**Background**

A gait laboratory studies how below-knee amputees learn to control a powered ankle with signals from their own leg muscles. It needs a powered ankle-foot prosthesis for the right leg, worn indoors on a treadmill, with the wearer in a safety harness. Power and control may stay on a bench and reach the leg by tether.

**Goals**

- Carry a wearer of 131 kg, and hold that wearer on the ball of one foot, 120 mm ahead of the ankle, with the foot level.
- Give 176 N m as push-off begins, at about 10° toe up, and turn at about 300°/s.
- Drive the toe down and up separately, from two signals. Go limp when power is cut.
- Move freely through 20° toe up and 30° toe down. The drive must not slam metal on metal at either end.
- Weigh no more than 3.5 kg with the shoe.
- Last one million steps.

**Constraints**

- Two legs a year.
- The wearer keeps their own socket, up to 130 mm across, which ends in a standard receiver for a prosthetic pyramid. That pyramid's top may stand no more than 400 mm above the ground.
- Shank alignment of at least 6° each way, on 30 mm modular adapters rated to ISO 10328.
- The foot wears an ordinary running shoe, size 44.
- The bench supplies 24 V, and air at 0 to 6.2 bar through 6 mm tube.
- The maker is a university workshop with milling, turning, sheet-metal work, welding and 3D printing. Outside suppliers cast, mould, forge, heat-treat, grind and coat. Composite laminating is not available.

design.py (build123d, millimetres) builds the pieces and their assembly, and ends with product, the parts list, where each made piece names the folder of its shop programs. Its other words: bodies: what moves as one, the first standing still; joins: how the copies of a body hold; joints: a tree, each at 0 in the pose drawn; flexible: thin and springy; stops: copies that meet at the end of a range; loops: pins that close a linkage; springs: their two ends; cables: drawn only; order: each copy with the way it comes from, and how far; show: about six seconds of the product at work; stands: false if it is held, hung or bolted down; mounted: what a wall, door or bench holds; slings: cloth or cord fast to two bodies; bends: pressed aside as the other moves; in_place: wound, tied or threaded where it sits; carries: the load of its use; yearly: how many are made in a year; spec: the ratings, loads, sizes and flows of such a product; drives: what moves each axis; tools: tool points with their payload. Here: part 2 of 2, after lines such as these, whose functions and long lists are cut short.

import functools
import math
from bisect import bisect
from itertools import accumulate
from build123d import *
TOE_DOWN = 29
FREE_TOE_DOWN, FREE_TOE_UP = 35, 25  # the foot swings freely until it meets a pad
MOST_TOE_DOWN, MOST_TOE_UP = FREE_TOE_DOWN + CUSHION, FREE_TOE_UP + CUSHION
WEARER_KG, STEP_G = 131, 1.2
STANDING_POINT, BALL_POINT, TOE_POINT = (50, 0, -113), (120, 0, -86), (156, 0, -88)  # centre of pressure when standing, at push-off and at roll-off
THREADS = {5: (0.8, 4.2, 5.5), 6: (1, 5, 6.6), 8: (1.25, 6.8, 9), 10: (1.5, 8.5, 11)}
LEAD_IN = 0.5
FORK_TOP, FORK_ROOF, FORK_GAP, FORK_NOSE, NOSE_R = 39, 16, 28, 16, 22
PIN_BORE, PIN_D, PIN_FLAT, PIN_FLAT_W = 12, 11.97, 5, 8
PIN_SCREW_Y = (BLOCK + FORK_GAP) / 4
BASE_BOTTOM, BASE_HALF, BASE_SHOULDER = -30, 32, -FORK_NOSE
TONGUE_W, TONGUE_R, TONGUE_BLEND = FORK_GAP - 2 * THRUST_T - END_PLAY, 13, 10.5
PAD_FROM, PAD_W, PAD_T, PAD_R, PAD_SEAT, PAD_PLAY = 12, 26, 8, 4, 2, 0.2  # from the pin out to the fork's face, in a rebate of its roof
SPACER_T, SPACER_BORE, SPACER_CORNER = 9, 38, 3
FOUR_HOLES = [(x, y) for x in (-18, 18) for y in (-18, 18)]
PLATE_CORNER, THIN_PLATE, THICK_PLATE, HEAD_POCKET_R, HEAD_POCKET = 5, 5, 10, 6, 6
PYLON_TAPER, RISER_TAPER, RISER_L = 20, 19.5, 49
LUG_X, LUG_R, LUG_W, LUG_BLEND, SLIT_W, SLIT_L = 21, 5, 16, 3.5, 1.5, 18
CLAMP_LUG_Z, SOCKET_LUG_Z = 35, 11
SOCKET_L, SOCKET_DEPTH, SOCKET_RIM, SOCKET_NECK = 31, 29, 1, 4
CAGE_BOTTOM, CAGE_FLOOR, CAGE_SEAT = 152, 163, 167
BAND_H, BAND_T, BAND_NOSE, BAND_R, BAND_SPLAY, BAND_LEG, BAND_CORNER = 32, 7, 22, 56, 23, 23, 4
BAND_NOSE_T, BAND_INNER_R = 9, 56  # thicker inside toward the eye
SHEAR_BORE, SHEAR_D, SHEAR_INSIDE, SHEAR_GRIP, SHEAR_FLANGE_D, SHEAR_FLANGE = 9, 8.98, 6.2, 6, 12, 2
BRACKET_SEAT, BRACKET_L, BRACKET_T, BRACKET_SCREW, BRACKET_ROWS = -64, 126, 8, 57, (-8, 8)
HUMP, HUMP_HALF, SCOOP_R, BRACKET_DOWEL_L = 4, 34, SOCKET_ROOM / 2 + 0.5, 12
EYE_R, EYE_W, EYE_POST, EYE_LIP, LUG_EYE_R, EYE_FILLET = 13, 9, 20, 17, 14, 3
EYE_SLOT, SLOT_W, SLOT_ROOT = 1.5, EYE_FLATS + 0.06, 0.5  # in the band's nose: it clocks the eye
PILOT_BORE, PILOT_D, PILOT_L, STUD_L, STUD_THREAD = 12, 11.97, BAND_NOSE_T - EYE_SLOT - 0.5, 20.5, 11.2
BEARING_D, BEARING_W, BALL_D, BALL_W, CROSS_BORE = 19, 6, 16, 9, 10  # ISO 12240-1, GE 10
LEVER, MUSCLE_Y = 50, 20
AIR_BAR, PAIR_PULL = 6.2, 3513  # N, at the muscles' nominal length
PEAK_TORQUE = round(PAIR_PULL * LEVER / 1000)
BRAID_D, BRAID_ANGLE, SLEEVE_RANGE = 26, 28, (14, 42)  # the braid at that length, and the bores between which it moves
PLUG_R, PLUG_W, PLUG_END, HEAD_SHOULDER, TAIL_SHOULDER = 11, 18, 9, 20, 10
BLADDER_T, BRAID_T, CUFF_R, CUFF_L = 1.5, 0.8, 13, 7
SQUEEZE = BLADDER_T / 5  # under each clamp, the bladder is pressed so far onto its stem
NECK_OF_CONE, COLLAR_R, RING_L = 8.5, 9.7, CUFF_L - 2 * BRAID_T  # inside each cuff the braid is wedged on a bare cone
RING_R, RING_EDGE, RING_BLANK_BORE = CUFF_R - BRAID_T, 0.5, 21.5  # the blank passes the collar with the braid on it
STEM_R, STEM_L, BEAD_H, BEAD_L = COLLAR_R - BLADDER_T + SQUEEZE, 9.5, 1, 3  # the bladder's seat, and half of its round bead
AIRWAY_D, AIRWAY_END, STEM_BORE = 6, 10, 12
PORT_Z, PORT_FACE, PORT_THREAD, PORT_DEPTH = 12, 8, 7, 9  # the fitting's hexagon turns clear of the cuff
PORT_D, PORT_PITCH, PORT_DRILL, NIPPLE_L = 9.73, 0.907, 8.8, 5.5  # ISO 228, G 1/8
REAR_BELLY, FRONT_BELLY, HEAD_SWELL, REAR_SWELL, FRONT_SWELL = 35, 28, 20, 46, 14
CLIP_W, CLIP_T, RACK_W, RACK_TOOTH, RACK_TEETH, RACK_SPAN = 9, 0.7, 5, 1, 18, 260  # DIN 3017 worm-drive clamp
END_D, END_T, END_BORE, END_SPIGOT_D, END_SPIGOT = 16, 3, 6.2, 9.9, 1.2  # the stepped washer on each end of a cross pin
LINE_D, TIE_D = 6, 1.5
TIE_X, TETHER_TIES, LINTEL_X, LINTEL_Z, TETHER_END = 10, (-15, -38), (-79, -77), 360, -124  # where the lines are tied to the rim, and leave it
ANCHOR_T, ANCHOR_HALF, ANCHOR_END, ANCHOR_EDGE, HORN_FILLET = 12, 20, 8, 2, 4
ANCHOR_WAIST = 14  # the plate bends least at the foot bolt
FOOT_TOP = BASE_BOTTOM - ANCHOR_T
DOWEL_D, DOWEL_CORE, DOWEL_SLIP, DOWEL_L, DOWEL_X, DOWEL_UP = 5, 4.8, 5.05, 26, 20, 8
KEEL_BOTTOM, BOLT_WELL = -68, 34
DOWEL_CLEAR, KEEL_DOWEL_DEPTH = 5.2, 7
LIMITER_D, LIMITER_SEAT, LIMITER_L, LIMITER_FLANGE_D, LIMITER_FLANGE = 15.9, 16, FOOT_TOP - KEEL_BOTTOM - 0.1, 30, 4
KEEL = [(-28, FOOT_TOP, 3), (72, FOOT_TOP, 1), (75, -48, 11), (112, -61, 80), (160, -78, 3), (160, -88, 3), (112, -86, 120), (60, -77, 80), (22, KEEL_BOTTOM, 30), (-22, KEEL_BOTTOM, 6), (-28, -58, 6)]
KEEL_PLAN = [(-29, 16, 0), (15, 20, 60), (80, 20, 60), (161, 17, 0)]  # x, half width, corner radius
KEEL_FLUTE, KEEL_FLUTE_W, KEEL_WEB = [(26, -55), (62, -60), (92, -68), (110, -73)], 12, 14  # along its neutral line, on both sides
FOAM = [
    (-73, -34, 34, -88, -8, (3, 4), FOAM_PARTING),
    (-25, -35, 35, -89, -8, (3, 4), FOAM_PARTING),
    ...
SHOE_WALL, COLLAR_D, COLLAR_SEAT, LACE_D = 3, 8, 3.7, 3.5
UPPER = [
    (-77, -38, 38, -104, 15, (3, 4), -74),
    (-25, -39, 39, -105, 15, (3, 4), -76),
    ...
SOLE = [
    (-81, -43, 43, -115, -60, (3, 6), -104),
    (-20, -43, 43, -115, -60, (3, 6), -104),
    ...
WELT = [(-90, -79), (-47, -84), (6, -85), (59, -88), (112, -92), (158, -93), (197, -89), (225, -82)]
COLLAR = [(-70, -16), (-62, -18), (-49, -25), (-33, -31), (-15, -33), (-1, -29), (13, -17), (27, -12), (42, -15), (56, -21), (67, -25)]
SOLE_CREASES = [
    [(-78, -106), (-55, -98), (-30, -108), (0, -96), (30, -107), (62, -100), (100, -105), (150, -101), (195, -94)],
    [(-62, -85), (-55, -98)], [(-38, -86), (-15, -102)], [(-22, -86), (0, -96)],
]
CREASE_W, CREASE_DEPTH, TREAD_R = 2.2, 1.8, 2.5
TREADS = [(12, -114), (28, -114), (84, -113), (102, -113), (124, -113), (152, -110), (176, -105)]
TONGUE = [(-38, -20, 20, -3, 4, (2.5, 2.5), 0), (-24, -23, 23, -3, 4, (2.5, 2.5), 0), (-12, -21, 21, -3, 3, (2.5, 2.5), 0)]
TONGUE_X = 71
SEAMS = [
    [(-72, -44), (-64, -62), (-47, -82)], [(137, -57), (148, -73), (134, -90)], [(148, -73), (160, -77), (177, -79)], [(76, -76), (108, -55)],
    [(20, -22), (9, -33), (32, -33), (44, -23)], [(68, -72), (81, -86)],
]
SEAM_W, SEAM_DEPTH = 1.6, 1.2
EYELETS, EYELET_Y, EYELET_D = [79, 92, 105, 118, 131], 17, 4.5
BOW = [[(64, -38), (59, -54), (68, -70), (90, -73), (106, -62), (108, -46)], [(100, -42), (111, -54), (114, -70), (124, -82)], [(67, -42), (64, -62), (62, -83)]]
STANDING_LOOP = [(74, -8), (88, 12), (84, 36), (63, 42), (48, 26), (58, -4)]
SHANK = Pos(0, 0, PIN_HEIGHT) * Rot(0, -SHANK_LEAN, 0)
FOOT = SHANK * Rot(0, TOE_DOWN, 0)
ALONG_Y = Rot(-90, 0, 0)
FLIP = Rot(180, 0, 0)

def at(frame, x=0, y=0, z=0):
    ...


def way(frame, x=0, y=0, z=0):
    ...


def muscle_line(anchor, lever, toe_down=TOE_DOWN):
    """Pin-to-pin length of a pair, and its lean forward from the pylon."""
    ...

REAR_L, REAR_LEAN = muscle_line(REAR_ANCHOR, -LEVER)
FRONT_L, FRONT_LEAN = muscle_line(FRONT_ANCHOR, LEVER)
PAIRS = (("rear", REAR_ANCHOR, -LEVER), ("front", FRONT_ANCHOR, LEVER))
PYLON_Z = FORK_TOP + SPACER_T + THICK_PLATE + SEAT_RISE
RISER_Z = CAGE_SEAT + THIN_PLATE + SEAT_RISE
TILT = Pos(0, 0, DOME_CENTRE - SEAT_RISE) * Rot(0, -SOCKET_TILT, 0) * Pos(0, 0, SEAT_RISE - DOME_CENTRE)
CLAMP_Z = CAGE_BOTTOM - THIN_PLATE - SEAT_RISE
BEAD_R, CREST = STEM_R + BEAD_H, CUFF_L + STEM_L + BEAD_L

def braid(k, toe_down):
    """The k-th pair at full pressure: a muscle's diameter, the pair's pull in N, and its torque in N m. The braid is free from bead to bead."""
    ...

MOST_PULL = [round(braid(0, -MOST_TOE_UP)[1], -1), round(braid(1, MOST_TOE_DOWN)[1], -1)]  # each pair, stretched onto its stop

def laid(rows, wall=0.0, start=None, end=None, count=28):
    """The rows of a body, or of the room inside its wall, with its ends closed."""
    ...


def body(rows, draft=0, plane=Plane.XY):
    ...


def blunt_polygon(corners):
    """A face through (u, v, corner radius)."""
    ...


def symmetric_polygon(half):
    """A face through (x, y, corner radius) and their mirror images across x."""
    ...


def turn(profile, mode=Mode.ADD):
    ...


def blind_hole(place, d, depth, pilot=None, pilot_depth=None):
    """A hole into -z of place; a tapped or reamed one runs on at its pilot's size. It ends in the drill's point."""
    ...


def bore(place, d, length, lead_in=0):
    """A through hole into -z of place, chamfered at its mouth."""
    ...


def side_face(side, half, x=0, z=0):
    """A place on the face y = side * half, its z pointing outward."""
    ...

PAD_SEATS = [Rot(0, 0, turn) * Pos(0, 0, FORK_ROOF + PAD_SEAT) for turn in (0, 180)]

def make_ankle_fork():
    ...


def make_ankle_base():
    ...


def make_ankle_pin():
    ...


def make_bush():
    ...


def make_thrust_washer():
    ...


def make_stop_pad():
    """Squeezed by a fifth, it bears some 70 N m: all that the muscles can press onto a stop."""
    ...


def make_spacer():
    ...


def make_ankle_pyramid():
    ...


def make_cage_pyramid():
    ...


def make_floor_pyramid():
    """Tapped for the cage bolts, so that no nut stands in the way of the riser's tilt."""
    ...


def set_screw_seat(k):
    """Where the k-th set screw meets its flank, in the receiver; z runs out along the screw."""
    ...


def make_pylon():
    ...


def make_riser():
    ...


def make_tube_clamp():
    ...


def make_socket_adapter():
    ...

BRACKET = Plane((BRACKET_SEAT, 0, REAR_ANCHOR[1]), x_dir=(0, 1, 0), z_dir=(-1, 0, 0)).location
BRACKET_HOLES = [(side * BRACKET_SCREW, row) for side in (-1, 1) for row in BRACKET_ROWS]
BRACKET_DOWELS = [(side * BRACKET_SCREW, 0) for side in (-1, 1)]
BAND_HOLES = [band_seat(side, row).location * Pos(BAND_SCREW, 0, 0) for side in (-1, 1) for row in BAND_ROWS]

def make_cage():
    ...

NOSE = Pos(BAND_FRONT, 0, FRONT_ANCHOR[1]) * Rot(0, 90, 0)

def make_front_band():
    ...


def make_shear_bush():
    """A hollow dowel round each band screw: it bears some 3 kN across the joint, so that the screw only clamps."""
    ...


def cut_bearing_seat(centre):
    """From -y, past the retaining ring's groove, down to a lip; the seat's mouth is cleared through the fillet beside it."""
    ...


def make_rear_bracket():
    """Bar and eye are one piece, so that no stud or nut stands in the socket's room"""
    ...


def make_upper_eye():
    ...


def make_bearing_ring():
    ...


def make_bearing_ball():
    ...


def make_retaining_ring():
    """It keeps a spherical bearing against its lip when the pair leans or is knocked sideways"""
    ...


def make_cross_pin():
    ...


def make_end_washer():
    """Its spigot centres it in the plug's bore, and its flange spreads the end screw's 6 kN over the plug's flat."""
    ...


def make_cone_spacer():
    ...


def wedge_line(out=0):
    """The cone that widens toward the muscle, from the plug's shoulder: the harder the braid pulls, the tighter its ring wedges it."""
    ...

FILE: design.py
def stem_profile(shoulder):
    """From the shoulder to the tip: the braid's cone and collar, then the bladder's seat and its round bead."""
    crown = (BEAD_L**2 + BEAD_H**2) / (2 * BEAD_H)
    points = [(NECK_OF_CONE, 0), *wedge_line(), (COLLAR_R, CUFF_L), (STEM_R, CUFF_L), (STEM_R, CUFF_L + STEM_L), (BEAD_R, CREST, crown), (STEM_R, CREST + BEAD_L, crown)]
    return [(r, shoulder + z, *arc) for r, z, *arc in points]


def plug_profile(shoulder, corner):
    return [(PLUG_R - corner, -PLUG_END), (PLUG_R, corner - PLUG_END, corner), (PLUG_R, shoulder), *stem_profile(shoulder)]


HEAD_CORNER, TAIL_CORNER = 2, 5


def plug(shoulder, corner):
    tip = stem_profile(shoulder)[-1][1]
    with BuildPart() as part:
        turn([(0, -PLUG_END), *plug_profile(shoulder, corner), (0, tip)])
        with Locations([(0, side * (PLUG_R + PLUG_W) / 2, shoulder) for side in (-1, 1)]):
            Box(3 * PLUG_R, PLUG_R, shoulder + PLUG_END, align=(Align.CENTER, Align.CENTER, Align.MAX), mode=Mode.SUBTRACT)
        for side in (-1, 1):
            bore(side_face(side, PLUG_W / 2), CROSS_BORE, PLUG_W / 2, 0.3)
        blind_hole(Pos(0, 0, tip), STEM_BORE, tip - shoulder - BRAID_T)
    return part.part


PORT = Pos(PORT_FACE, 0, PORT_Z) * Rot(0, 90, 0)


def make_head_plug():
    with BuildPart() as head:
        add(plug(HEAD_SHOULDER, HEAD_CORNER))
        blind_hole(Pos(0, 0, HEAD_SHOULDER + CUFF_L), AIRWAY_D, HEAD_SHOULDER + CUFF_L - AIRWAY_END)
        with Locations([(side * (PORT_FACE + PLUG_R / 2), 0, HEAD_SHOULDER) for side in (-1, 1)]):
            Box(PLUG_R, 2 * PLUG_R, HEAD_SHOULDER + PLUG_END, align=(Align.CENTER, Align.CENTER, Align.MAX), mode=Mode.SUBTRACT)
        blind_hole(PORT, PORT_D, PORT_THREAD, PORT_DRILL, PORT_DEPTH)
    return head.part


def make_tail_plug():
    return plug(TAIL_SHOULDER, TAIL_CORNER)


def ring_section():
    (small, low), (large, high) = wedge_line(BRAID_T)
    return Plane.XZ * blunt_polygon([(small, low, RING_EDGE), (RING_R, low, RING_EDGE), (RING_R, high, RING_EDGE), (large, high, RING_EDGE)])


def make_crimp_ring():
    """As swaged onto the braid, to a bore that can't pass the plug's collar; the braid is folded back over it"""
    with BuildPart() as ring:
        revolve(ring_section(), Axis.Z)
    return ring.part


def hose_side(length, belly, swell, out):
    """One side of a muscle's wall, from the tail's collar to the head's, lying out further than the bladder's inside."""
    seat = [(STEM_R - SQUEEZE + out, CUFF_L), (STEM_R - SQUEEZE + out, CUFF_L + STEM_L), (BEAD_R + out, CREST)]
    tail, head = [(r, TAIL_SHOULDER + z) for r, z in seat], [(r, length - HEAD_SHOULDER - z) for r, z in seat]
    r = belly / 2 - BLADDER_T - BRAID_T + out
    low, high = (r, tail[-1][1] + swell), (r, head[-1][1] - HEAD_SWELL)
    Line(low, high)
    for (end, foot, crest), full, outward in ((tail, low, -1), (head, high, 1)):
        TangentArc(full, crest, tangent=(0, outward))
        TangentArc(crest, foot, tangent=(0, outward))
        Line(foot, end)
    return tail[0], head[0]


def hose_wall(shape, inner, outer):
    with BuildSketch(Plane.XZ, mode=Mode.PRIVATE) as wall:
        with BuildLine():
            for ends in zip(hose_side(*shape, inner), hose_side(*shape, outer)):
                Line(*ends)
        make_face()
    return wall.sketch


def bladder(*shape):
    """It ends at the plugs' collars: it seals, and bears none of the pull."""
    with BuildPart() as tube:
        revolve(hose_wall(shape, 0, BLADDER_T), Axis.Z)
    return tube.part


CLIP_R = COLLAR_R + 2 * BRAID_T


def cuff_section():
    """The braid runs down the cone, round its ring, and back under the clamp as a second ply."""
    neck, collar = wedge_line()
    outline = [(*collar, 0), (*neck, 0), (NECK_OF_CONE, 0, 0), (CUFF_R, 0, RING_EDGE + BRAID_T), (CUFF_R, CUFF_L, RING_EDGE + BRAID_T), (CLIP_R, CUFF_L, 0), (CLIP_R, CUFF_L + STEM_L, 0), (COLLAR_R, CUFF_L + STEM_L, 0)]
    return Plane.XZ * blunt_polygon(outline)


def sleeve(length, *shape):
    """The braid, folded back into a cuff at each end."""
    with BuildPart() as braid:
        revolve(hose_wall((length, *shape), BLADDER_T, BLADDER_T + BRAID_T), Axis.Z)
        for end in (Pos(0, 0, TAIL_SHOULDER), Pos(0, 0, length - HEAD_SHOULDER) * FLIP):
            revolve(end * cuff_section(), Axis.Z)
            revolve(end * ring_section(), Axis.Z, mode=Mode.SUBTRACT)
    return braid.part


def make_rear_bladder():
    return bladder(REAR_L, REAR_BELLY, REAR_SWELL)


def make_front_bladder():
    return bladder(FRONT_L, FRONT_BELLY, FRONT_SWELL)


def make_rear_sleeve():
    return sleeve(REAR_L, REAR_BELLY, REAR_SWELL)


def make_front_sleeve():
    return sleeve(FRONT_L, FRONT_BELLY, FRONT_SWELL)


WORM_R, WORM_L = 3.3, 12
WORM = side_face(-1, WORM_L / 2, CLIP_R + CLIP_T + WORM_R)


def make_hose_clamp():
    with BuildPart() as clamp:
        Cylinder(CLIP_R + CLIP_T, CLIP_W)
        with BuildSketch(Plane.XZ):
            with Locations((CLIP_R + CLIP_T, 0)):
                SlotCenterToCenter(2 * WORM_R, 2 * (WORM_R + CLIP_T))
                with Locations((-WORM_R, 0)):
                    Rectangle(4 * WORM_R, CLIP_W, align=(Align.MAX, Align.CENTER), mode=Mode.SUBTRACT)
        extrude(amount=WORM_L / 2, both=True)
        with BuildSketch(Plane.XZ):
            with Locations((CLIP_R + CLIP_T, 0)):
                SlotCenterToCenter(2 * WORM_R, 2 * WORM_R)
        with BuildSketch(mode=Mode.PRIVATE) as band:
            Circle(CLIP_R + CLIP_T)
        extrude(amount=WORM_L / 2, both=True, mode=Mode.SUBTRACT)
        extrude(band.sketch, CLIP_W / 2, both=True)
        with PolarLocations(CLIP_R + CLIP_T, RACK_TEETH, 180 - RACK_SPAN / 2, RACK_SPAN, endpoint=True):
            Box(CLIP_T, RACK_TOOTH, RACK_W, mode=Mode.SUBTRACT)
        Hole(CLIP_R)
    return clamp.part


def make_clamp_screw():
    with BuildPart() as screw:
        with BuildSketch():
            RegularPolygon(3.5, 6, major_radius=False, rotation=30)
        extrude(amount=4.5)
        Cylinder(WORM_R, WORM_L, align=(Align.CENTER, Align.CENTER, Align.MAX))
        with Locations((0, 0, 4.5)):
            Box(1, 9, 3, mode=Mode.SUBTRACT)
    return screw.part


AIR_BORE, FITTING_HEX, FITTING_R, FITTING_L, ELBOW_Z = 4, 13, 5, 17, 12


def nipple():
    turn([(0, -NIPPLE_L), (PORT_D / 2, -NIPPLE_L), (PORT_D / 2, 0), (0, 0)])
    with BuildSketch(mode=Mode.PRIVATE) as nut:
        RegularPolygon(FITTING_HEX / 2, 6, major_radius=False, rotation=30)
    extrude(nut.sketch, 4)


def make_straight_fitting():
    with BuildPart() as fitting:
        nipple()
        turn([(0, 4), (FITTING_R, 4), (FITTING_R, FITTING_L - 1), (FITTING_R - 1, FITTING_L), (0, FITTING_L)])
        bore(Pos(0, 0, FITTING_L), LINE_D, 10)
        Hole(AIR_BORE / 2)
    return fitting.part


ELBOW_MOUTH = Pos(FITTING_L, 0, ELBOW_Z) * Rot(0, 90, 0)


def make_elbow_fitting():
    with BuildPart() as fitting:
        nipple()
        turn([(0, 4), (FITTING_R + 0.5, 4), (FITTING_R + 0.5, ELBOW_Z + 4), (FITTING_R - 1.5, ELBOW_Z + 6, 2), (0, ELBOW_Z + 6)])
        with Locations(ELBOW_MOUTH):
            Cylinder(FITTING_R, FITTING_L, align=(Align.CENTER, Align.CENTER, Align.MAX))
        bore(ELBOW_MOUTH, LINE_D, 10)
        bore(ELBOW_MOUTH, AIR_BORE - 0.5, FITTING_L)
        bore(Pos(0, 0, ELBOW_Z + 2.5), AIR_BORE, ELBOW_Z + 2.5 + NIPPLE_L)
    return fitting.part


# ---- Foot


ANCHOR_TIP = LEVER + LUG_EYE_R


def anchor_plan():
    return symmetric_polygon([(-ANCHOR_TIP, ANCHOR_END, 0), (-BASE_HALF - 2, ANCHOR_HALF + 1, 20), (0, ANCHOR_WAIST, 60), (BASE_HALF + 2, ANCHOR_HALF + 1, 20), (ANCHOR_TIP, ANCHOR_END, 0)])


def anchor_outline():
    """From the side: the plate, and a horn at each end that rises to its eye."""
    with BuildSketch(mode=Mode.PRIVATE) as shape:
        inner = LEVER - LUG_EYE_R
        half = [(inner, BASE_BOTTOM, HORN_FILLET), (inner, 0, 0), (ANCHOR_TIP, 0, 0), (ANCHOR_TIP, FOOT_TOP, ANCHOR_EDGE)]
        add(blunt_polygon([*half, *[(-x, z, r) for x, z, r in half[::-1]]]))
        with Locations((-LEVER, 0), (LEVER, 0)):
            Circle(LUG_EYE_R)
    return shape.sketch


def make_anchor_plate():
    """Plate and eyes are one piece: 122 MPa at the base's edge under the rear pair's greatest pull."""
    with BuildPart() as plate:
        extrude(Plane.XZ * anchor_outline(), ANCHOR_HALF + 1, both=True)
        extrude(anchor_plan(), -FOOT_TOP + 1, both=True, mode=Mode.INTERSECT)
        for side in (-1, 1):
            cheek = [(side * EYE_W / 2, BASE_BOTTOM, EYE_FILLET), (side * 2 * ANCHOR_HALF, BASE_BOTTOM, 0), (side * 2 * ANCHOR_HALF, 2 * LUG_EYE_R, 0), (side * EYE_W / 2, 2 * LUG_EYE_R, 0)]
            extrude(Plane.YZ * blunt_polygon(cheek), ANCHOR_TIP + 1, both=True, mode=Mode.SUBTRACT)
            cut_bearing_seat(Pos(side * LEVER, 0, 0))
            bore(Pos(side * DOWEL_X, 0, BASE_BOTTOM), DOWEL_SLIP, ANCHOR_T, 0.3)
        bore(Pos(0, 0, BASE_BOTTOM), THREADS[10][2], ANCHOR_T)
    return plate.part


def keel_blank():
    with BuildPart(mode=Mode.PRIVATE) as keel:
        extrude(Plane.XZ * blunt_polygon(KEEL), 2 * ANCHOR_HALF, both=True)
        extrude(symmetric_polygon(KEEL_PLAN), 100, both=True, mode=Mode.INTERSECT)
        for side in (-1, 1):
            with BuildSketch(Plane.XZ.offset(side * KEEL_WEB / 2)):
                for a, b in zip(KEEL_FLUTE, KEEL_FLUTE[1:]):
                    SlotCenterPoint((Vector(a) + Vector(b)) / 2, b, KEEL_FLUTE_W)
            extrude(amount=side * ANCHOR_HALF, mode=Mode.SUBTRACT)
    return keel.part


def make_keel():
    """An I-beam of even strength, for a whole step's load on its tip."""
    with BuildPart() as keel:
        add(keel_blank())
        Hole(LIMITER_SEAT / 2)
        for side in (-1, 1):
            blind_hole(Pos(side * DOWEL_X, 0, FOOT_TOP), DOWEL_CLEAR, KEEL_DOWEL_DEPTH)
    return keel.part


def limiter_profile():
    r = LIMITER_D / 2
    return [(r - LEAD_IN, LIMITER_L), (r, LIMITER_L - LEAD_IN), (r, 0), (LIMITER_FLANGE_D / 2, 0), (LIMITER_FLANGE_D / 2, -LIMITER_FLANGE)]


def make_bolt_sleeve():
    """Its flange holds the keel on; its tube takes the foot bolt's preload, under which the keel would creep"""
    with BuildPart() as limiter:
        turn([(THREADS[10][2] / 2, LIMITER_L), *limiter_profile(), (THREADS[10][2] / 2, -LIMITER_FLANGE)])
    return limiter.part


def beyond_line(points, z):
    """All that lies between a curve along the foot and the height z."""
    with BuildPart(mode=Mode.PRIVATE) as block:
        with BuildSketch(Plane.XZ):
            with BuildLine():
                Spline(*points)
                Polyline(points[-1], (points[-1][0], z), (points[0][0], z), points[0])
            make_face()
        extrude(amount=70, both=True)
    return block.part


@functools.cache
def foot_form():
    """The foot's outside, with the well for its bolt."""
    with BuildPart(mode=Mode.PRIVATE) as foot:
        add(body(laid(FOAM, start=(30, "dome"), end=(24, "dome")), draft=2))
        add(beyond_line(WELT, -140), mode=Mode.SUBTRACT)
        split(bisect_by=Plane.XY.offset(FOOT_TOP), keep=Keep.BOTTOM)
        turn([(0, KEEL_BOTTOM), (BOLT_WELL / 2, KEEL_BOTTOM), (BOLT_WELL / 2 + 1, KEEL_BOTTOM - 30), (0, KEEL_BOTTOM - 30)], Mode.SUBTRACT)
    return foot.part


def make_foot_foam():
    with BuildPart() as foam:
        add(foot_form())
        add(keel_blank(), mode=Mode.SUBTRACT)
    return foam.part


# ---- Shoe

UPPER_ENDS = dict(start=(34, "dome"), end=(26, "dome"))
TONGUE_PLANE = Plane((TONGUE_X, 0, 0), x_dir=(0, 0, 1), z_dir=(1, 0, 0))
UPPER_ROWS = laid(UPPER, **UPPER_ENDS, count=200)


def upper_row(x):
    return min(UPPER_ROWS, key=lambda row: abs(row[0] - x))


def beside_shoe(x, z, side, out):
    """The point at x and z on one side of the upper, standing out from it."""
    _, y0, y1, _, z1, (n, _), mid = upper_row(x)
    rise = min(max(z - mid, 0) / (z1 + out - mid), 1)
    return x, (y0 + y1) / 2 + side * ((y1 - y0) / 2 + out) * (1 - rise**n) ** (1 / n), z


def over_shoe(x, y, out):
    """The point at x and y over the instep."""
    _, y0, y1, _, z1, (n, _), mid = upper_row(x)
    across = abs(y - (y0 + y1) / 2) / ((y1 - y0) / 2 + out)
    return x, y, mid + (z1 + out - mid) * (1 - across**n) ** (1 / n)


def make_shoe_collar():
    outer, inner = [[beside_shoe(x, z, side, -SHOE_WALL / 2) for x, z in COLLAR[1:-1]] for side in (-1, 1)]
    with BuildPart() as collar:
        with BuildLine() as edge:
            Spline(*outer[::-1], (COLLAR[0][0] + 3, 0, COLLAR[0][1]), *inner)
        with BuildSketch(Plane(edge.line @ 0, z_dir=edge.line % 0)):
            Circle(COLLAR_D / 2)
        sweep()
    return collar.part


def grooves(lines, width, core):
    """Strips across the shoe along lines in its side view, down to core."""
    with BuildPart(mode=Mode.PRIVATE) as strips:
        with BuildSketch(Plane.XZ):
            for line in lines:
                for a, b in zip(line, line[1:]):
                    with Locations(((a[0] + b[0]) / 2, (a[1] + b[1]) / 2)):
                        Rectangle(math.dist(a, b) + 1, width, rotation=math.degrees(math.atan2(b[1] - a[1], b[0] - a[0])))
        extrude(amount=70, both=True)
        add(core, mode=Mode.SUBTRACT)
    return strips.part


def make_shoe_upper():
    with BuildPart() as upper:
        add(body(laid(UPPER, **UPPER_ENDS, count=36)))
        add(grooves(SEAMS, SEAM_W, body(laid(UPPER, SEAM_DEPTH, **UPPER_ENDS, count=36))), mode=Mode.SUBTRACT)
        add(body(laid(TONGUE, start=(4, "dome"), end=(3, "dome"), count=16), plane=TONGUE_PLANE))
        add(body(laid(UPPER, SHOE_WALL, **UPPER_ENDS, count=36)), mode=Mode.SUBTRACT)
        add(beyond_line(WELT, -140), mode=Mode.SUBTRACT)
        add(beyond_line([*[(x, z - COLLAR_SEAT) for x, z in [(-85, -14), *COLLAR[:-1]]], COLLAR[-1]], 40), mode=Mode.SUBTRACT)
        with Locations([over_shoe(x, side * EYELET_Y, 0) for x in EYELETS for side in (-1, 1)]):
            Cylinder(EYELET_D / 2, 4 * SHOE_WALL, mode=Mode.SUBTRACT)
    return upper.part


def make_shoe_sole():
    with BuildPart() as sole:
        add(body(laid(SOLE, start=(36, "dome"))))
        add(beyond_line(WELT, 0), mode=Mode.SUBTRACT)
        add(grooves(SOLE_CREASES, CREASE_W, body(laid(SOLE, CREASE_DEPTH, start=(36, "dome")))), mode=Mode.SUBTRACT)
        with Locations([(x, 0, z) for x, z in TREADS]):
            Cylinder(TREAD_R, 140, rotation=(90, 0, 0), mode=Mode.SUBTRACT)
    return sole.part


def make_line_coupler():
    with BuildPart() as coupler:
        half = [(6, 0), (6, 2), (4.5, 2), (4.5, 4), (6.5, 4), (6.5, 12), (5, 14)]
        turn([(0, 0), *half, *[(r, COUPLER_L - z) for r, z in half[::-1]], (0, COUPLER_L)])
        for end in (FLIP, Pos(0, 0, COUPLER_L)):
            bore(end, LINE_D, 14)
        Hole(AIR_BORE / 2)
    return coupler.part


# ---- Standard parts


def cut_socket(top, across, depth):
    with BuildSketch(Plane.XY.offset(top), mode=Mode.PRIVATE) as key:
        RegularPolygon(across / 2, 6, major_radius=False)
    extrude(key.sketch, -depth, mode=Mode.SUBTRACT)


def shank_profile(d, length):
    return [(0, -length), (d / 2 - 0.6, -length), (d / 2, 0.6 - length)]


def make_cap_screw(d, length):
    head, key = {5: (8.5, 4), 6: (10, 5), 10: (16, 8)}[d]
    with BuildPart() as screw:
        turn([*shank_profile(d, length), (d / 2, 0), (head / 2, 0), (head / 2, 0.9 * d), (head / 2 - 0.1 * d, d), (0, d)])
        cut_socket(d, key, 0.55 * d)
    return screw.part


def make_button_screw(length):
    with BuildPart() as screw:
        turn([*shank_profile(6, length), (3, 0), (5.25, 0), (5.25, 0.5), (2.4, 3.3, 5.6), (0, 3.3)])
        cut_socket(3.3, 4, 2.1)
    return screw.part


def make_set_screw(d, length):
    with BuildPart() as screw:
        turn([*shank_profile(d, length), (d / 2, 0), (0, 0)])
        cut_socket(0, d / 2, 0.58 * d)
    return screw.part


def make_nut():
    across, high, d = 16, 8.4, 10
    with BuildPart() as nut:
        with BuildSketch():
            RegularPolygon(across / 2, 6, major_radius=False)
        extrude(amount=high)
        turn([(d / 2, 0), (across / 2, 0), (across, high / 2), (across / 2, high), (d / 2, high)], Mode.INTERSECT)
    return nut.part


WASHER_BORE, WASHER_D, WASHER_T = 10.5, 20, 2


def make_washer():
    with BuildPart() as washer:
        turn([(WASHER_BORE / 2, 0), (WASHER_D / 2, 0), (WASHER_D / 2, WASHER_T), (WASHER_BORE / 2, WASHER_T)])
    return washer.part


def make_dowel(length):
    r = DOWEL_D / 2
    with BuildPart() as dowel:
        turn([(0, 0), (r - 0.5, 0), (r, 0.5), (r, length - 0.5), (r - 0.5, length), (0, length)])
    return dowel.part


# ---- Places

SIDES = (-1, 1)
SET_SCREW_L, LONG_SCREW_L, PIN_SCREW_L = 12, 16, 16
PYLON = SHANK * Pos(0, 0, PYLON_Z)
TUBE_CLAMP = SHANK * Pos(0, 0, CLAMP_Z) * Rot(0, 180, 0)
RISER = SHANK * Pos(0, 0, RISER_Z) * TILT
SOCKET = RISER * Pos(0, 0, RISER_L - SOCKET_DEPTH)
PIN_SCREW = SHANK * Pos(PIN_FLAT + PIN_SCREW_L, PIN_SCREW_Y, 0) * Rot(0, 90, 0)
PINCH_SCREWS = [TUBE_CLAMP * side_face(-1, LUG_W / 2, LUG_X, CLAMP_LUG_Z), SOCKET * side_face(-1, LUG_W / 2, LUG_X, SOCKET_LUG_Z)]


def set_screw_places(receiver, tilt=Location()):
    """The screws' tips; each is run in until it bears on its flank."""
    places = []
    for k in range(4):
        seat = set_screw_seat(k)
        flank = tilt.inverse() * seat
        normal = Vector(way(flank, z=1))
        square = min(normal.dot(Vector(way(seat, z=1))), 1)
        backed = ((flank.position - seat.position).dot(normal) + 3.4 * math.sqrt(1 - square**2)) / square
        places.append(receiver * seat * Pos(0, 0, backed))
    return places


SCREW_TIPS = [*set_screw_places(PYLON), *set_screw_places(TUBE_CLAMP), *set_screw_places(RISER, TILT)]
LONG_SCREW = SCREW_TIPS.pop(-2) * Pos(0, 0, LONG_SCREW_L)  # the riser's tilt takes its rear screw further in
SET_SCREWS = [tip * Pos(0, 0, SET_SCREW_L) for tip in SCREW_TIPS]

# The rear pair comes first, and in each pair the outer muscle.
TAILS = [FOOT * Pos(side * LEVER, 0, 0) * Rot(0, lean - TOE_DOWN, 0) for side, lean in zip(SIDES, (REAR_LEAN, FRONT_LEAN))]
HEADS = [TAILS[0] * Pos(0, 0, REAR_L) * Rot(0, 180, 0), TAILS[1] * Pos(0, 0, FRONT_L) * FLIP]
MUSCLE_TAILS = [tail * Pos(0, side * MUSCLE_Y, 0) for tail in TAILS for side in SIDES]
MUSCLE_HEADS = [Pos(0, side * MUSCLE_Y, 0) * head for head in HEADS for side in SIDES]
CROSS_PINS = [Pos(end.position) for end in (*HEADS, *TAILS)]
UPPER_EYE = SHANK * NOSE * Pos(0, 0, -EYE_SLOT)
EYE_WASHER = SHANK * NOSE * Pos(0, 0, -BAND_NOSE_T) * FLIP
SHEAR_BUSHES = [SHANK * place * Pos(0, 0, BAND_T) for place in BAND_HOLES]
SHOULDERS = [*[head * Pos(0, 0, HEAD_SHOULDER) for head in MUSCLE_HEADS], *[tail * Pos(0, 0, TAIL_SHOULDER) for tail in MUSCLE_TAILS]]
HOSE_CLAMPS = [shoulder * Pos(0, 0, CUFF_L + CLIP_W / 2) * Rot(0, 0, turn) for shoulder, turn in zip(SHOULDERS, (-90, 90, 110, -110, -80, 80, -20, 20))]
FITTINGS = [head * PORT for head in MUSCLE_HEADS]
COUPLER_L = 34
COUPLERS = [
    *[SHANK * Pos(x, y, z) * Rot(0, tilt, 0) for x, y, z, tilt in ((-180, -9, 312, -37), (-174, 9, 322, -21))],
    *[SHANK * side_face(-1, -TETHER_END, x, z) for x, z in ((-55, 356), (-69, 360))],
]

if __name__ == "__main__":
    bush, thrust_washer, stop_pad = make_bush(), make_thrust_washer(), make_stop_pad()
    shear_bush, ring, ball, retaining_ring = make_shear_bush(), make_bearing_ring(), make_bearing_ball(), make_retaining_ring()
    cross_pin, cone_spacer, head_plug, tail_plug = make_cross_pin(), make_cone_spacer(), make_head_plug(), make_tail_plug()
    rear_bladder, front_bladder, rear_sleeve, front_sleeve = make_rear_bladder(), make_front_bladder(), make_rear_sleeve(), make_front_sleeve()
    hose_clamp, clamp_screw, straight, elbow, coupler = make_hose_clamp(), make_clamp_screw(), make_straight_fitting(), make_elbow_fitting(), make_line_coupler()
    set_screw, pinch_screw, plate_screw = make_set_screw(8, SET_SCREW_L), make_cap_screw(5, 16), make_cap_screw(6, 25)
    band_screw, bracket_screw, pin_end_screw = make_button_screw(25), make_button_screw(16), make_button_screw(12)
    dowel, bracket_dowel, end_washer, crimp_ring = make_dowel(DOWEL_L), make_dowel(BRACKET_DOWEL_L), make_end_washer(), make_crimp_ring()
    assembly = Compound(children=[
        SHANK * make_cage(),  # Cage-1
        SHANK * make_front_band(),  # Front band-1
        *[place * shear_bush for place in SHEAR_BUSHES],  # Shear bush
        *[place * Pos(0, 0, SHEAR_FLANGE) * band_screw for place in SHEAR_BUSHES],  # Band screw
        SHANK * Pos(BRACKET.position) * make_rear_bracket(),  # Rear bracket-1
        *[SHANK * BRACKET * Pos(*hole, -BRACKET_DOWEL_L / 2) * bracket_dowel for hole in BRACKET_DOWELS],  # Bracket dowel
        *[SHANK * BRACKET * Pos(*hole, BRACKET_T) * bracket_screw for hole in BRACKET_HOLES],  # Bracket screw
        UPPER_EYE * make_upper_eye(),  # Upper eye-1
        EYE_WASHER * make_washer(),  # Large washer-1
        EYE_WASHER * Pos(0, 0, WASHER_T) * make_nut(),  # Eye nut-1
        SOCKET * make_socket_adapter(),  # Socket adapter-1
        RISER * make_riser(),  # Riser-1
        SHANK * Pos(0, 0, CAGE_SEAT) * make_floor_pyramid(),  # Floor pyramid-1
        SHANK * Pos(0, 0, CAGE_BOTTOM) * FLIP * make_cage_pyramid(),  # Cage pyramid-1
        *[SHANK * Pos(x, y, CAGE_BOTTOM - THIN_PLATE) * FLIP * plate_screw for x, y in FOUR_HOLES],  # Cage bolt
        TUBE_CLAMP * make_tube_clamp(),  # Tube clamp-1
        PYLON * make_pylon(),  # Pylon-1
        *[place * set_screw for place in SET_SCREWS],  # Alignment screw
        LONG_SCREW * make_set_screw(8, LONG_SCREW_L),  # Long alignment screw-1
        *[place * pinch_screw for place in PINCH_SCREWS],  # Pinch screw
        SHANK * Pos(0, 0, FORK_TOP + SPACER_T) * make_ankle_pyramid(),  # Ankle pyramid-1
        SHANK * Pos(0, 0, FORK_TOP) * make_spacer(),  # Spacer-1
        *[SHANK * Pos(x, y, FORK_TOP + SPACER_T + THICK_PLATE - HEAD_POCKET) * plate_screw for x, y in FOUR_HOLES],  # Ankle screw
        SHANK * make_ankle_fork(),  # Ankle fork-1

        *[SHANK * place * Pos(0, 0, -PAD_T) * stop_pad for place in PAD_SEATS],  # Stop pad
        SHANK * ALONG_Y * make_ankle_pin(),  # Ankle pin-1
        PIN_SCREW * make_set_screw(5, PIN_SCREW_L),  # Pin screw-1
        FOOT * make_ankle_base(),  # Ankle base-1
        *[FOOT * side_face(side, TONGUE_W / 2) * FLIP * bush for side in SIDES],  # Bush
        *[FOOT * side_face(side, TONGUE_W / 2) * thrust_washer for side in SIDES],  # Thrust washer
        FOOT * make_anchor_plate(),  # Anchor plate-1
        *[FOOT * Pos(side * DOWEL_X, 0, BASE_BOTTOM + DOWEL_UP - DOWEL_L) * dowel for side in SIDES],  # Dowel
        FOOT * make_keel(),  # Keel-1
        FOOT * make_foot_foam(),  # Foot foam-1
        FOOT * Pos(0, 0, KEEL_BOTTOM) * make_bolt_sleeve(),  # Bolt sleeve-1
        FOOT * Pos(0, 0, KEEL_BOTTOM - LIMITER_FLANGE) * FLIP * make_cap_screw(10, 55),  # Foot bolt-1
        FOOT * make_shoe_upper(),  # Shoe upper-1
        FOOT * make_shoe_collar(),  # Shoe collar-1
        FOOT * make_shoe_sole(),  # Shoe sole-1
        *[place * ALONG_Y * ring for place in CROSS_PINS],  # Bearing ring
        *[place * ALONG_Y * ball for place in CROSS_PINS],  # Bearing ball
        *[place * side_face(-1, BEARING_W / 2) * retaining_ring for place in CROSS_PINS],  # Retaining ring
        *[place * ALONG_Y * cross_pin for place in CROSS_PINS],  # Cross pin
        *[place * side_face(side, BALL_W / 2) * cone_spacer for place in CROSS_PINS for side in SIDES],  # Cone spacer
        *[place * side_face(side, MUSCLE_Y + PLUG_W / 2) * end_washer for place in CROSS_PINS for side in SIDES],  # End washer
        *[place * side_face(side, MUSCLE_Y + PLUG_W / 2 + END_T) * pin_end_screw for place in CROSS_PINS for side in SIDES],  # End screw
        *[place * head_plug for place in MUSCLE_HEADS],  # Head plug
        *[place * tail_plug for place in MUSCLE_TAILS],  # Tail plug
        *[place * rear_bladder for place in MUSCLE_TAILS[:2]],  # Rear bladder
        *[place * front_bladder for place in MUSCLE_TAILS[2:]],  # Front bladder
        *[place * rear_sleeve for place in MUSCLE_TAILS[:2]],  # Rear sleeve
        *[place * front_sleeve for place in MUSCLE_TAILS[2:]],  # Front sleeve
        *[place * crimp_ring for place in SHOULDERS],  # Crimp ring
        *[place * hose_clamp for place in HOSE_CLAMPS],  # Hose clamp
        *[place * WORM * clamp_screw for place in HOSE_CLAMPS],  # Clamp screw
        *[place * straight for place in FITTINGS[:2]],  # Straight fitting
        *[place * elbow for place in FITTINGS[2:]],  # Elbow fitting
        *[place * coupler for place in COUPLERS],  # Line coupler
    ])


def made(name, material, finish, **more):
    return {name: {"folder": name.lower().replace(" ", "_"), "material": material, "finish": finish, **more}}


def adapter(name, kind, threads=()):
    """A catalogue adapter of the 30 mm modular system; threads are (size, place, depth), each into -z of its place."""
    listed = [{"male": False, "d": d, "pitch": THREADS[d][0], "from": at(place), "to": at(place, z=-depth)} for d, place, depth in threads]
    return {name: {"bought": f"prosthetic {kind}, titanium, tested to ISO 10328 for 150 kg", "material": "titanium Ti-6Al-4V", "finish": "#8e8b86 anodised", **({"threads": listed} if listed else {})}}


def pinch_thread(z):
    return [(5, side_face(1, LUG_W / 2, LUG_X, z), (LUG_W - SLIT_W) / 2)]


RECEIVER_THREADS = [(8, set_screw_seat(k) * Pos(0, 0, 11.5), 6) for k in range(4)]


def copies(name, *numbers):
    return [f"{name}-{n}" for n in numbers]


def cross_parts(k):
    """What sits on the k-th cross pin: 1 and 2 at the heads, 3 and 4 at the tails."""
    both = (2 * k - 1, 2 * k)
    plugs = copies("Head plug", *both) if k < 3 else copies("Tail plug", *[n - 4 for n in both])
    return [f"Cross pin-{k}", f"Bearing ball-{k}", *plugs, *[c for name in ("Cone spacer", "End washer", "End screw", "Crimp ring", "Hose clamp", "Clamp screw") for c in copies(name, *both)]]


MUSCLES = [(pair, n) for pair in ("rear", "front") for n in (1, 2)]
BLADDERS = [f"{pair.title()} bladder-{n}" for pair, n in MUSCLES]
SLEEVES = [f"{pair.title()} sleeve-{n}" for pair, n in MUSCLES]
SLEEVE_STOCK = "high-expansion braided polyester sleeve {} to {}, cut for a 275 mm air muscle".format(*SLEEVE_RANGE)
AIR_FITTINGS = [*copies("Straight fitting", 1, 2), *copies("Elbow fitting", 1, 2)]
EYES = ["Rear bracket-1", "Upper eye-1", "Anchor plate-1", "Anchor plate-1"]  # what carries each cross pin's bearing
ANKLE_RANGE = [-MOST_TOE_UP - TOE_DOWN, MOST_TOE_DOWN - TOE_DOWN]


def muscle_joints(k):
    """A pair swings about its upper eye and changes its length, as the ankle's range asks."""
    pair, anchor, lever = PAIRS[k]
    length, lean = muscle_line(anchor, lever)
    lines = [muscle_line(anchor, lever, angle) for angle in range(-MOST_TOE_UP, MOST_TOE_DOWN + 1)]
    strokes, swings = [length - line[0] for line in lines], [line[1] - lean for line in lines]
    return [
        {"name": f"{pair} swing", "type": "hinge", "on": "shank", "moves": f"{pair} head", "at": at(HEADS[k]), "axis": [0, 1, 0], "range": [min(swings) - 0.1, max(swings) + 0.1]},
        {"name": f"{pair} stroke", "type": "slide", "on": f"{pair} head", "moves": f"{pair} tail", "at": at(TAILS[k]), "axis": way(TAILS[k], z=1), "range": [min(strokes) - 0.1, max(strokes) + 0.1]},
    ]


def put(names, frame=None, x=0, y=0, z=0):
    """A step of assembly: the copies come in from x, y, z of that frame."""
    step = {"put": [names] if isinstance(names, str) else names}
    if frame is not None:
        travel = math.hypot(x, y, z)
        step |= {"from": way(frame, x / travel, y / travel, z / travel), "travel": travel}
    return step


def bearing_steps(k):
    return [put([f"Bearing ring-{k}", f"Bearing ball-{k}"], SHANK, y=-20), put(f"Retaining ring-{k}", SHANK, y=-20)]


def muscle_steps(k):
    head, tail = MUSCLE_HEADS[k], MUSCLE_TAILS[k]
    return [
        put(BLADDERS[k]),
        *[step for name, end, n in (("Head plug", head, k + 1), ("Tail plug", tail, k + 5)) for step in (
            {"group": f"muscle end {n}", "steps": [put(f"{name}-{k + 1}"), put(f"Crimp ring-{n}", end, z=30)]},
            put(f"@muscle end {n}", end, z=-30),
        )],
        {"put": [SLEEVES[k]], "in_place": "threaded"},  # drawn through both rings, which are swaged at the muscle's length; then its ends are folded back
        {"put": copies("Hose clamp", k + 1, k + 5), "in_place": "opened"},
        *[put(f"Clamp screw-{n + 1}", HOSE_CLAMPS[n] * WORM, z=15) for n in (k, k + 4)],
        put(AIR_FITTINGS[k], FITTINGS[k], z=15),
    ]


def on_shank(*rows):
    """Points of a line: x, y, z, and the way in which it runs there."""
    return [("shank", at(SHANK, *row[:3]), way(SHANK, *Vector(row[3:]).normalized())) for row in rows]


def in_coupler(k, *heights):
    return [("shank", at(COUPLERS[k], z=z), way(COUPLERS[k], z=1)) for z in heights]


def along_lintel(back, up):
    """Through both ties on top of the rear rim, toward the outer side."""
    return on_shank(*[(x - back, y, LINTEL_Z + up, 0.1, -1, 0) for x, y in zip(LINTEL_X, TETHER_TIES)])


def air_line(k):
    side = SIDES[k % 2]
    if k < 2:
        points = [("rear head", at(FITTINGS[k], z=FITTING_L - 8), way(FITTINGS[k], z=1)), *on_shank((-140, side * 16, 296, -1, -side * 0.2, 0))]
    else:
        mouth = FITTINGS[k] * ELBOW_MOUTH
        points = [("front head", at(mouth, z=z), way(mouth, z=1)) for z in (-8, 4)]
        points += on_shank((104, side * 42, 338, -1, side * 0.9, 0.4), (50, side * 83, 344, -1, side * 0.4, 0), (TIE_X, side * 89.5, 338, -1, 0, 0))
        if side < 0:
            points += on_shank((-24, -88.5, 344, -1, 0, 0.3))
        else:
            points += on_shank((-42, 86, 352, -1, -0.3, 0.4), (-74, 50, 361, -0.4, -1, 0)) + along_lintel(0, 0)
    return {"d": LINE_D, "finish": "clear", "through": points + in_coupler(k, -4, 12)}


def tether(k):
    """A rear line beyond its union: a slack loop back to the rim, so that a tug from the bench ends at the ties and never reaches a fitting"""
    loop = [[(-208, -9, 366, 0.2, 0, 1), (-172, -4, 394, 1, 0.2, 0), (-112, 12, 372, 1, 0, -0.3)], [(-183, 11, 386, 0.8, 0.2, 1), (-150, 19, 401, 1, 0.2, 0), (-104, 22, 381, 1, -0.2, -0.5)]][k]
    back, up = ((LINE_D + 0.2, 0), (LINE_D / 2, LINE_D - 0.6))[k]
    end = on_shank((-78 - back, TETHER_END - COUPLER_L, LINTEL_Z + 1.2 * up, 0, -1, 0))
    return {"d": LINE_D, "finish": "clear", "through": in_coupler(k, COUPLER_L - 12, COUPLER_L + 4) + on_shank(*loop) + along_lintel(back, up) + end}


def tie(rows):
    return {"d": TIE_D, "finish": "black plastic", "through": on_shank(*rows)}


def side_tie(side):
    """A cable tie round the side of the rim and a front line"""
    return tie([(TIE_X, side * y, z, 0, side * dy, dz) for y, z, dy, dz in ((94, 337, 0, 1), (84, 348, -1, 0), (78.5, 334, 0, -1), (84, 314, 1, 0), (94, 335, 0, 1))])


def lintel_tie(x, y):
    """A cable tie round the rear rim and the lines that lie on it"""
    return tie([(x + out, y, z, dx, 0, dz) for out, z, dx, dz in ((-10.5, 360, 0, 1), (-3, 370, 1, 0), (5, 359, 0, -1), (6, 340, 0, -1), (1, 333, -1, 0), (-5, 340, -0.3, 1), (-10.5, 358, 0, 1))])


def lace(points):
    """A run of the one lace, heading at each point from the one before toward the one after."""
    ahead = [Vector(b) - Vector(a) for a, b in zip(points[:1] + points[:-1], points[1:] + points[-1:])]
    return {"d": LACE_D, "finish": "#1f5fc0 fabric", "through": [("foot", at(FOOT, *p), way(FOOT, *v.normalized())) for p, v in zip(points, ahead)]}


LACES = [
    *[[over_shoe(a, side * EYELET_Y, 1), over_shoe((a + b) / 2, 0, LACE_D + side * LACE_D / 2 + 0.5), over_shoe(b, -side * EYELET_Y, 1)] for a, b in zip(EYELETS, EYELETS[1:]) for side in SIDES],
    [over_shoe(EYELETS[-1] + 3, y, out) for y, out in ((-EYELET_Y, 1), (0, LACE_D), (EYELET_Y, 1))],
    *[[over_shoe(EYELETS[0], -6, LACE_D), *[beside_shoe(x, z, -1, LACE_D) for x, z in loop]] for loop in BOW],
    [over_shoe(EYELETS[0], 22, LACE_D), *[(x, 38, z) for x, z in STANDING_LOOP], over_shoe(EYELETS[0] - 6, 26, LACE_D)],
]

product = {
    "name": "Pneumatic ankle-foot prosthesis",
    "yearly": 2,
    "pieces": {
        # The casting is hot isostatically pressed, then heat-treated to T6, and X-rayed before it is milled.
        **made("Cage", "aluminium A356", "black paint"),
        **made("Front band", "aluminium 7075-T6", "aluminium"),
        **made("Rear bracket", "aluminium 7075-T6", "aluminium"),
        # Eye, shear bushes and cross pins are cut from bar that is bought quenched and tempered.
        **made("Upper eye", "alloy steel 42CrMo4", "blackened steel", threads=[{"male": True, "d": 10, "pitch": 1.5, "from": [0, 0, -STUD_L], "to": [0, 0, STUD_THREAD - STUD_L]}]),
        **made("Shear bush", "stainless steel 420", "stainless steel"),
        **adapter("Socket adapter", "tube clamp with pyramid, 30 mm", pinch_thread(SOCKET_LUG_Z)),
        **adapter("Riser", "short tube adapter with receiver, 30 mm", RECEIVER_THREADS),
        **adapter("Floor pyramid", "four-hole pyramid adapter, tapped M6", [(6, Pos(x, y, THIN_PLATE), THIN_PLATE) for x, y in FOUR_HOLES]),
        **adapter("Cage pyramid", "four-hole pyramid adapter"),
        **adapter("Tube clamp", "tube clamp with receiver, 30 mm", RECEIVER_THREADS + pinch_thread(CLAMP_LUG_Z)),
        **adapter("Pylon", "tube adapter with receiver, 30 mm, cut to length", RECEIVER_THREADS),
        **adapter("Ankle pyramid", "four-hole pyramid adapter, 10 mm high"),
        **made("Spacer", "aluminium 6061-T6", "#6b6c68 anodised"),
        **made("Ankle fork", "aluminium 7075-T6", "black anodised"),
        **made("Ankle base", "aluminium 7075-T6", "black anodised"),
        **made("Ankle pin", "stainless steel 420", "stainless steel"),
        "Bush": {"bought": "flanged dry bush ISO 3547, bronze lined with PTFE, 12 x 14 x 12, flange 20 x 1", "material": "phosphor bronze", "finish": "bronze"},
        **made("Thrust washer", "acetal (POM)", "black plastic"),
        # The pads are cast polyurethane of 95 Shore A
        **made("Stop pad", "rubber", "black rubber"),
        **made("Anchor plate", "aluminium 7075-T6", "black anodised"),
        **made("Keel", "acetal (POM)", "white plastic"),
        **made("Foot foam", "foam", "#d9b28c foam"),
        **made("Cross pin", "alloy steel 42CrMo4", "blackened steel"),
        **made("Cone spacer", "aluminium 6061-T6", "#c9ab45 anodised"),
        **made("End washer", "aluminium 7075-T6", "aluminium"),
        **made("Crimp ring", "aluminium 6061-T4", "aluminium", set=True),
        **made("Head plug", "aluminium 6061-T6", "aluminium"),
        **made("Tail plug", "aluminium 6061-T6", "aluminium"),
        **made("Bolt sleeve", "aluminium 7075-T6", "aluminium"),
        "Rear bladder": {"bought": "latex tube 14 x 1.5, cut for a 275 mm air muscle", "material": "rubber NR", "finish": "#d8b878 rubber", "grams": 21},
        "Front bladder": {"bought": "latex tube 14 x 1.5, cut for a 275 mm air muscle", "material": "rubber NR", "finish": "#d8b878 rubber", "grams": 21},
        "Rear sleeve": {"bought": SLEEVE_STOCK, "material": "PET", "finish": "#1c1e20 fabric", "flexible": True, "grams": 12},
        "Front sleeve": {"bought": SLEEVE_STOCK, "material": "PET", "finish": "#1c1e20 fabric", "flexible": True, "grams": 12},
        "Hose clamp": {"bought": "worm-drive hose clamp DIN 3017, 16 to 25 x 9", "material": "stainless steel 304", "finish": "stainless steel", "flexible": True, "grams": 5},
        "Clamp screw": {"bought": "worm-drive hose clamp DIN 3017, 16 to 25 x 9", "material": "stainless steel 304", "finish": "stainless steel"},
        **{name: {"bought": f"{kind}, G1/8 with sealing ring to 6 mm tube, 10 bar", "material": "PP", "finish": "white plastic", "grams": 4, "threads": [{"male": True, "d": PORT_D, "pitch": PORT_PITCH, "from": [0, 0, 0], "to": [0, 0, -NIPPLE_L]}]}
           for name, kind in (("Straight fitting", "push-in connector"), ("Elbow fitting", "push-in swivel elbow"))},
        "Line coupler": {"bought": "push-in straight union for 6 mm tube, 10 bar", "material": "PBT-GF30", "finish": "black plastic", "grams": 5},
        "Bearing ring": {"bought": "spherical plain bearing GE10C, 10 x 19 x 9", "material": "bearing steel 100Cr6", "finish": "steel"},
        "Bearing ball": {"bought": "spherical plain bearing GE10C, 10 x 19 x 9", "material": "bearing steel 100Cr6", "finish": "chrome"},
        "Retaining ring": {"bought": "internal spiral retaining ring, light, one turn, for a 19 bore", "material": "stainless spring steel 301", "finish": "stainless steel", "flexible": True},
        "Shoe upper": {"bought": "running shoe, right, size 44", "material": "fabric", "finish": "#16305c fabric", "grams": 90},
        "Shoe collar": {"bought": "running shoe, right, size 44", "material": "foam", "finish": "#2560a8 fabric", "grams": 10},
        "Shoe sole": {"bought": "running shoe, right, size 44", "material": "foam", "finish": "#62b040 foam", "grams": 140},
        "Band screw": {"bought": "ISO7380 M6x25", "finish": "zinc steel"},
        "Bracket screw": {"bought": "ISO7380 M6x16", "finish": "zinc steel"},
        "Bracket dowel": {"bought": "ISO2338 5x12"},
        "End screw": {"bought": "ISO7380 M6x12", "finish": "stainless steel"},
        "Large washer": {"bought": "ISO7089 M10"},
        "Eye nut": {"bought": "ISO4032 M10"},  # class 10, 45 N m
        "Cage bolt": {"bought": "ISO4762 M6x25", "finish": "zinc steel"},
        "Alignment screw": {"bought": "ISO4026 M8x12"},
        "Long alignment screw": {"bought": "ISO4026 M8x16"},
        "Pinch screw": {"bought": "ISO4762 M5x16", "finish": "zinc steel"},  # class 12.9, 10 N m
        "Ankle screw": {"bought": "ISO4762 M6x25", "finish": "zinc steel"},
        "Pin screw": {"bought": "ISO4026 M5x16"},
        "Foot bolt": {"bought": "ISO4762 M10x55"},
        "Dowel": {"bought": "ISO2338 5x26"},
    },
    "bodies": {
        "shank": ["Cage-1"],
        "foot": [
            "Ankle base-1", "Anchor plate-1", "Keel-1", "Foot foam-1", "Bolt sleeve-1", "Foot bolt-1", "Shoe upper-1", "Shoe collar-1", "Shoe sole-1",
            *[c for name in ("Bush", "Thrust washer", "Dowel") for c in copies(name, 1, 2)], *copies("Bearing ring", 3, 4), *copies("Retaining ring", 3, 4),
        ],
        # Bladders and sleeves span from head to tail; each is counted with one end
        "rear head": [*cross_parts(1), *BLADDERS[:2], *SLEEVES[:2], *AIR_FITTINGS[:2]],
        "front head": [*cross_parts(2), *AIR_FITTINGS[2:]],
        "rear tail": cross_parts(3),
        "front tail": [*cross_parts(4), *BLADDERS[2:], *SLEEVES[2:]],
    },
    # Screws and the eye's nut are set with medium-strength thread locker.
    "joins": [
        ["Tube clamp-1", "Pylon-1", "clamp"],
        ["Socket adapter-1", "Riser-1", "clamp"],
        ["Foot foam-1", "Keel-1", "overmould"],
        *[[dowel, seat, "press"] for name, seat in (("Dowel", "Ankle base-1"), ("Bracket dowel", "Cage-1")) for dowel in copies(name, 1, 2)],
        *[[bush, "Ankle base-1", "press"] for bush in copies("Bush", 1, 2)],
        *[[pad, "Ankle fork-1", "glue"] for pad in copies("Stop pad", 1, 2)],
        *[[ring, eye, "press"] for ring, eye in zip(copies("Bearing ring", 1, 2, 3, 4), EYES)],
        *[[f"{name}-{k + end}", SLEEVES[k], how] for name, how in (("Crimp ring", "crimp"), ("Hose clamp", "clamp")) for k in range(4) for end in (1, 5)],
    ],
    "joints": [
        {"name": "ankle", "type": "hinge", "on": "shank", "moves": "foot", "at": at(SHANK), "axis": [0, 1, 0], "range": ANKLE_RANGE},
        *muscle_joints(0),
        *muscle_joints(1),
    ],
    "stops": [{"joint": "ankle", "at": angle, "between": ["Ankle fork-1", "Ankle base-1"]} for angle in ANKLE_RANGE],
    "bends": [[pad, "Ankle base-1"] for pad in copies("Stop pad", 1, 2)],
    # All four anchors are spherical bearings, on which a pair also rocks a few degrees to share its load
    "loops": [{"between": [f"{pair[0]} tail", "foot"], "at": at(tail), "axis": [0, 1, 0]} for pair, tail in zip(PAIRS, TAILS)],
    # Bladder and braid are fast to both plugs, and swell as they shorten: behind 19 to 37 across, in front 26 to 40.
    "springs": [
        {"copy": hose[k], "from": [f"{MUSCLES[k][0]} head", at(MUSCLE_HEADS[k], z=HEAD_SHOULDER)], "to": [f"{MUSCLES[k][0]} tail", at(MUSCLE_TAILS[k], z=TAIL_SHOULDER)]}
        for hose in (BLADDERS, SLEEVES) for k in range(4)
    ],
    "slings": [[SLEEVES[k], f"{MUSCLES[k][0]} head", f"{MUSCLES[k][0]} tail"] for k in range(4)],
    # At 6.2 bar the rear pair gives 3,513 N on 50 mm at 7 degrees toe up, and 182 N m at 10, where push-off begins. It is rated with the
    # foot level, at 160 N m: the wearer on the ball of one foot asks 154. The pull falls as it shortens, to 73 N m on the toe-down pad;
    # stretched onto the toe-up stop it pulls 4,440 N, and its braid still has 5 mm to give.
    "drives": [{"joint": "ankle", "by": [BLADDERS[0], "Tail plug-1"], "rated": round(braid(0, 0)[2]), "peak": PEAK_TORQUE, "speed": 300}],
    # The wearer's weight comes down through the socket adapter
    "tools": [{"on": "Shoe sole-1", "at": at(FOOT, *STANDING_POINT), "payload_kg": WEARER_KG}],
    # The one supply is air: 0 to 6.2 bar, one 6 mm line to each muscle, from eight proportional valves (24 V, 0 to 10 V command).
    # Valves, controller and the stop button that dumps the air stand on the bench; the leg carries nothing electric.
    # Every line is tied to the cage's rim between its fitting and the bench.
    "cables": [*[air_line(k) for k in range(4)], tether(0), tether(1), *[side_tie(side) for side in SIDES], *[lintel_tie(x, y) for x, y in zip(LINTEL_X, TETHER_TIES)], *[lace(run) for run in LACES]],
    "order": [
        put("Ankle base-1"),
        *[put(f"{name}-{n}", FOOT, y=side * 20) for name in ("Bush", "Thrust washer") for n, side in zip((1, 2), SIDES)],
        put(copies("Dowel", 1, 2), FOOT, z=-15),
        {"group": "anchors", "steps": [put("Anchor plate-1"), *bearing_steps(3), *bearing_steps(4)]},
        put("@anchors", FOOT, z=-60),
        {"group": "foot", "steps": [put("Keel-1"), put("Foot foam-1", FOOT, z=-60)]},  # the foam is moulded round the keel, not pushed on
        put("@foot", FOOT, z=-20),
        put("Bolt sleeve-1", FOOT, z=-55),
        put("Foot bolt-1", FOOT, z=-85),
        {"put": ["Shoe upper-1", "Shoe collar-1", "Shoe sole-1"], "in_place": "opened"},
        {"group": "fork", "steps": [put("Ankle fork-1"), put(copies("Stop pad", 1, 2), SHANK, z=-40)]},
        put("@fork", SHANK, z=50),
        put("Ankle pin-1", SHANK, y=-55),
        put("Pin screw-1", PIN_SCREW, z=20),
        put("Spacer-1", SHANK, z=15),
        put("Ankle pyramid-1", SHANK, z=15),
        put(copies("Ankle screw", 1, 2, 3, 4), SHANK, z=30),
        put("Pylon-1", SHANK, z=25),
        *[put(f"Alignment screw-{k + 1}", SET_SCREWS[k], z=15) for k in range(4)],
        put("Tube clamp-1", SHANK, z=35),
        put("Pinch screw-1", PINCH_SCREWS[0], z=20),
        {"group": "cage", "steps": [
            put("Cage-1"),
            put(copies("Bracket dowel", 1, 2), SHANK, x=-15),
            put("Floor pyramid-1", SHANK, z=200),
            put("Cage pyramid-1", SHANK, z=-15),
            put(copies("Cage bolt", 1, 2, 3, 4), SHANK, z=-35),
            put("Riser-1", RISER, z=200),
            *[put(f"Alignment screw-{k + 1}", SET_SCREWS[k], z=15) for k in range(8, 11)],
            put("Long alignment screw-1", LONG_SCREW, z=15),
            put("Socket adapter-1", RISER, z=175),
            put("Pinch screw-2", PINCH_SCREWS[1], z=20),
            {"group": "band", "steps": [
                put("Upper eye-1"),
                *bearing_steps(2),
                put("Front band-1", UPPER_EYE, z=-30),
                put("Large washer-1", EYE_WASHER, z=20),
                put("Eye nut-1", EYE_WASHER, z=20),
            ]},
            put("@band", SHANK, x=70),
            *[put(f"{name}-{k + 1}", place, z=30) for name in ("Shear bush", "Band screw") for k, place in enumerate(SHEAR_BUSHES)],
            {"group": "bracket", "steps": [put("Rear bracket-1"), *bearing_steps(1)]},
            put("@bracket", SHANK, x=-30),
            put(copies("Bracket screw", 1, 2, 3, 4), SHANK, x=-20),
        ]},
        put("@cage", SHANK, z=25),
        *[put(f"Alignment screw-{k + 1}", SET_SCREWS[k], z=15) for k in range(4, 8)],
        put(copies("Cross pin", 1, 2, 3, 4), SHANK, y=-65),
        *[put(copies("Cone spacer", *range(n, 9, 2)), SHANK, y=side * 30) for n, side in zip((1, 2), SIDES)],
        *[step for k in range(4) for step in ({"group": f"muscle {k + 1}", "steps": muscle_steps(k)}, put(f"@muscle {k + 1}", SHANK, y=SIDES[k % 2] * 25))],
        *[put(copies(name, *range(n, 9, 2)), SHANK, y=side * 15) for name in ("End washer", "End screw") for n, side in zip((1, 2), SIDES)],
        *[put(f"Line coupler-{k + 1}", COUPLERS[k], z=20) for k in range(4)],
    ],
    "show": [{"move": {"ankle": angle - TOE_DOWN}, "seconds": seconds} for angle, seconds in ((-6, 1.2), (10, 0.7), (-FREE_TOE_UP, 1.4), (TOE_DOWN, 1), (-6, 1), (TOE_DOWN, 1))],
    "carries": [{"on": ["Keel-1"], "newtons": round(WEARER_KG * 9.81), "way": way(SHANK, z=1)}],
    "stands": False,
    "mounted": ["Socket adapter-1"],
    "spec": {
        "grams": 3650,
        "loads": [
            {"joint": "ankle", "newton_metres": PEAK_TORQUE},
            {"on": "Keel-1", "newtons": PEAK_TORQUE * 1000 / BALL_POINT[0], "way": way(FOOT, z=1), "at": at(FOOT, *BALL_POINT)},
            {"on": "Keel-1", "newtons": round(STEP_G * WEARER_KG * 9.81), "way": way(FOOT, z=1), "at": at(FOOT, *TOE_POINT)},
            *[{"on": eye, "newtons": pull, "way": way(end, z=1), "at": at(end)} for eye, pull, end in zip(EYES, 2 * MOST_PULL, HEADS + TAILS)],
        ],
        # A muscle is blind, and empties through its own line
        "flows": [{"of": "air", "bar": AIR_BAR, "in": at(FITTINGS[k], z=2), "out": at(MUSCLE_TAILS[k], z=60), "bore": 3} for k in range(4)],
    },
}
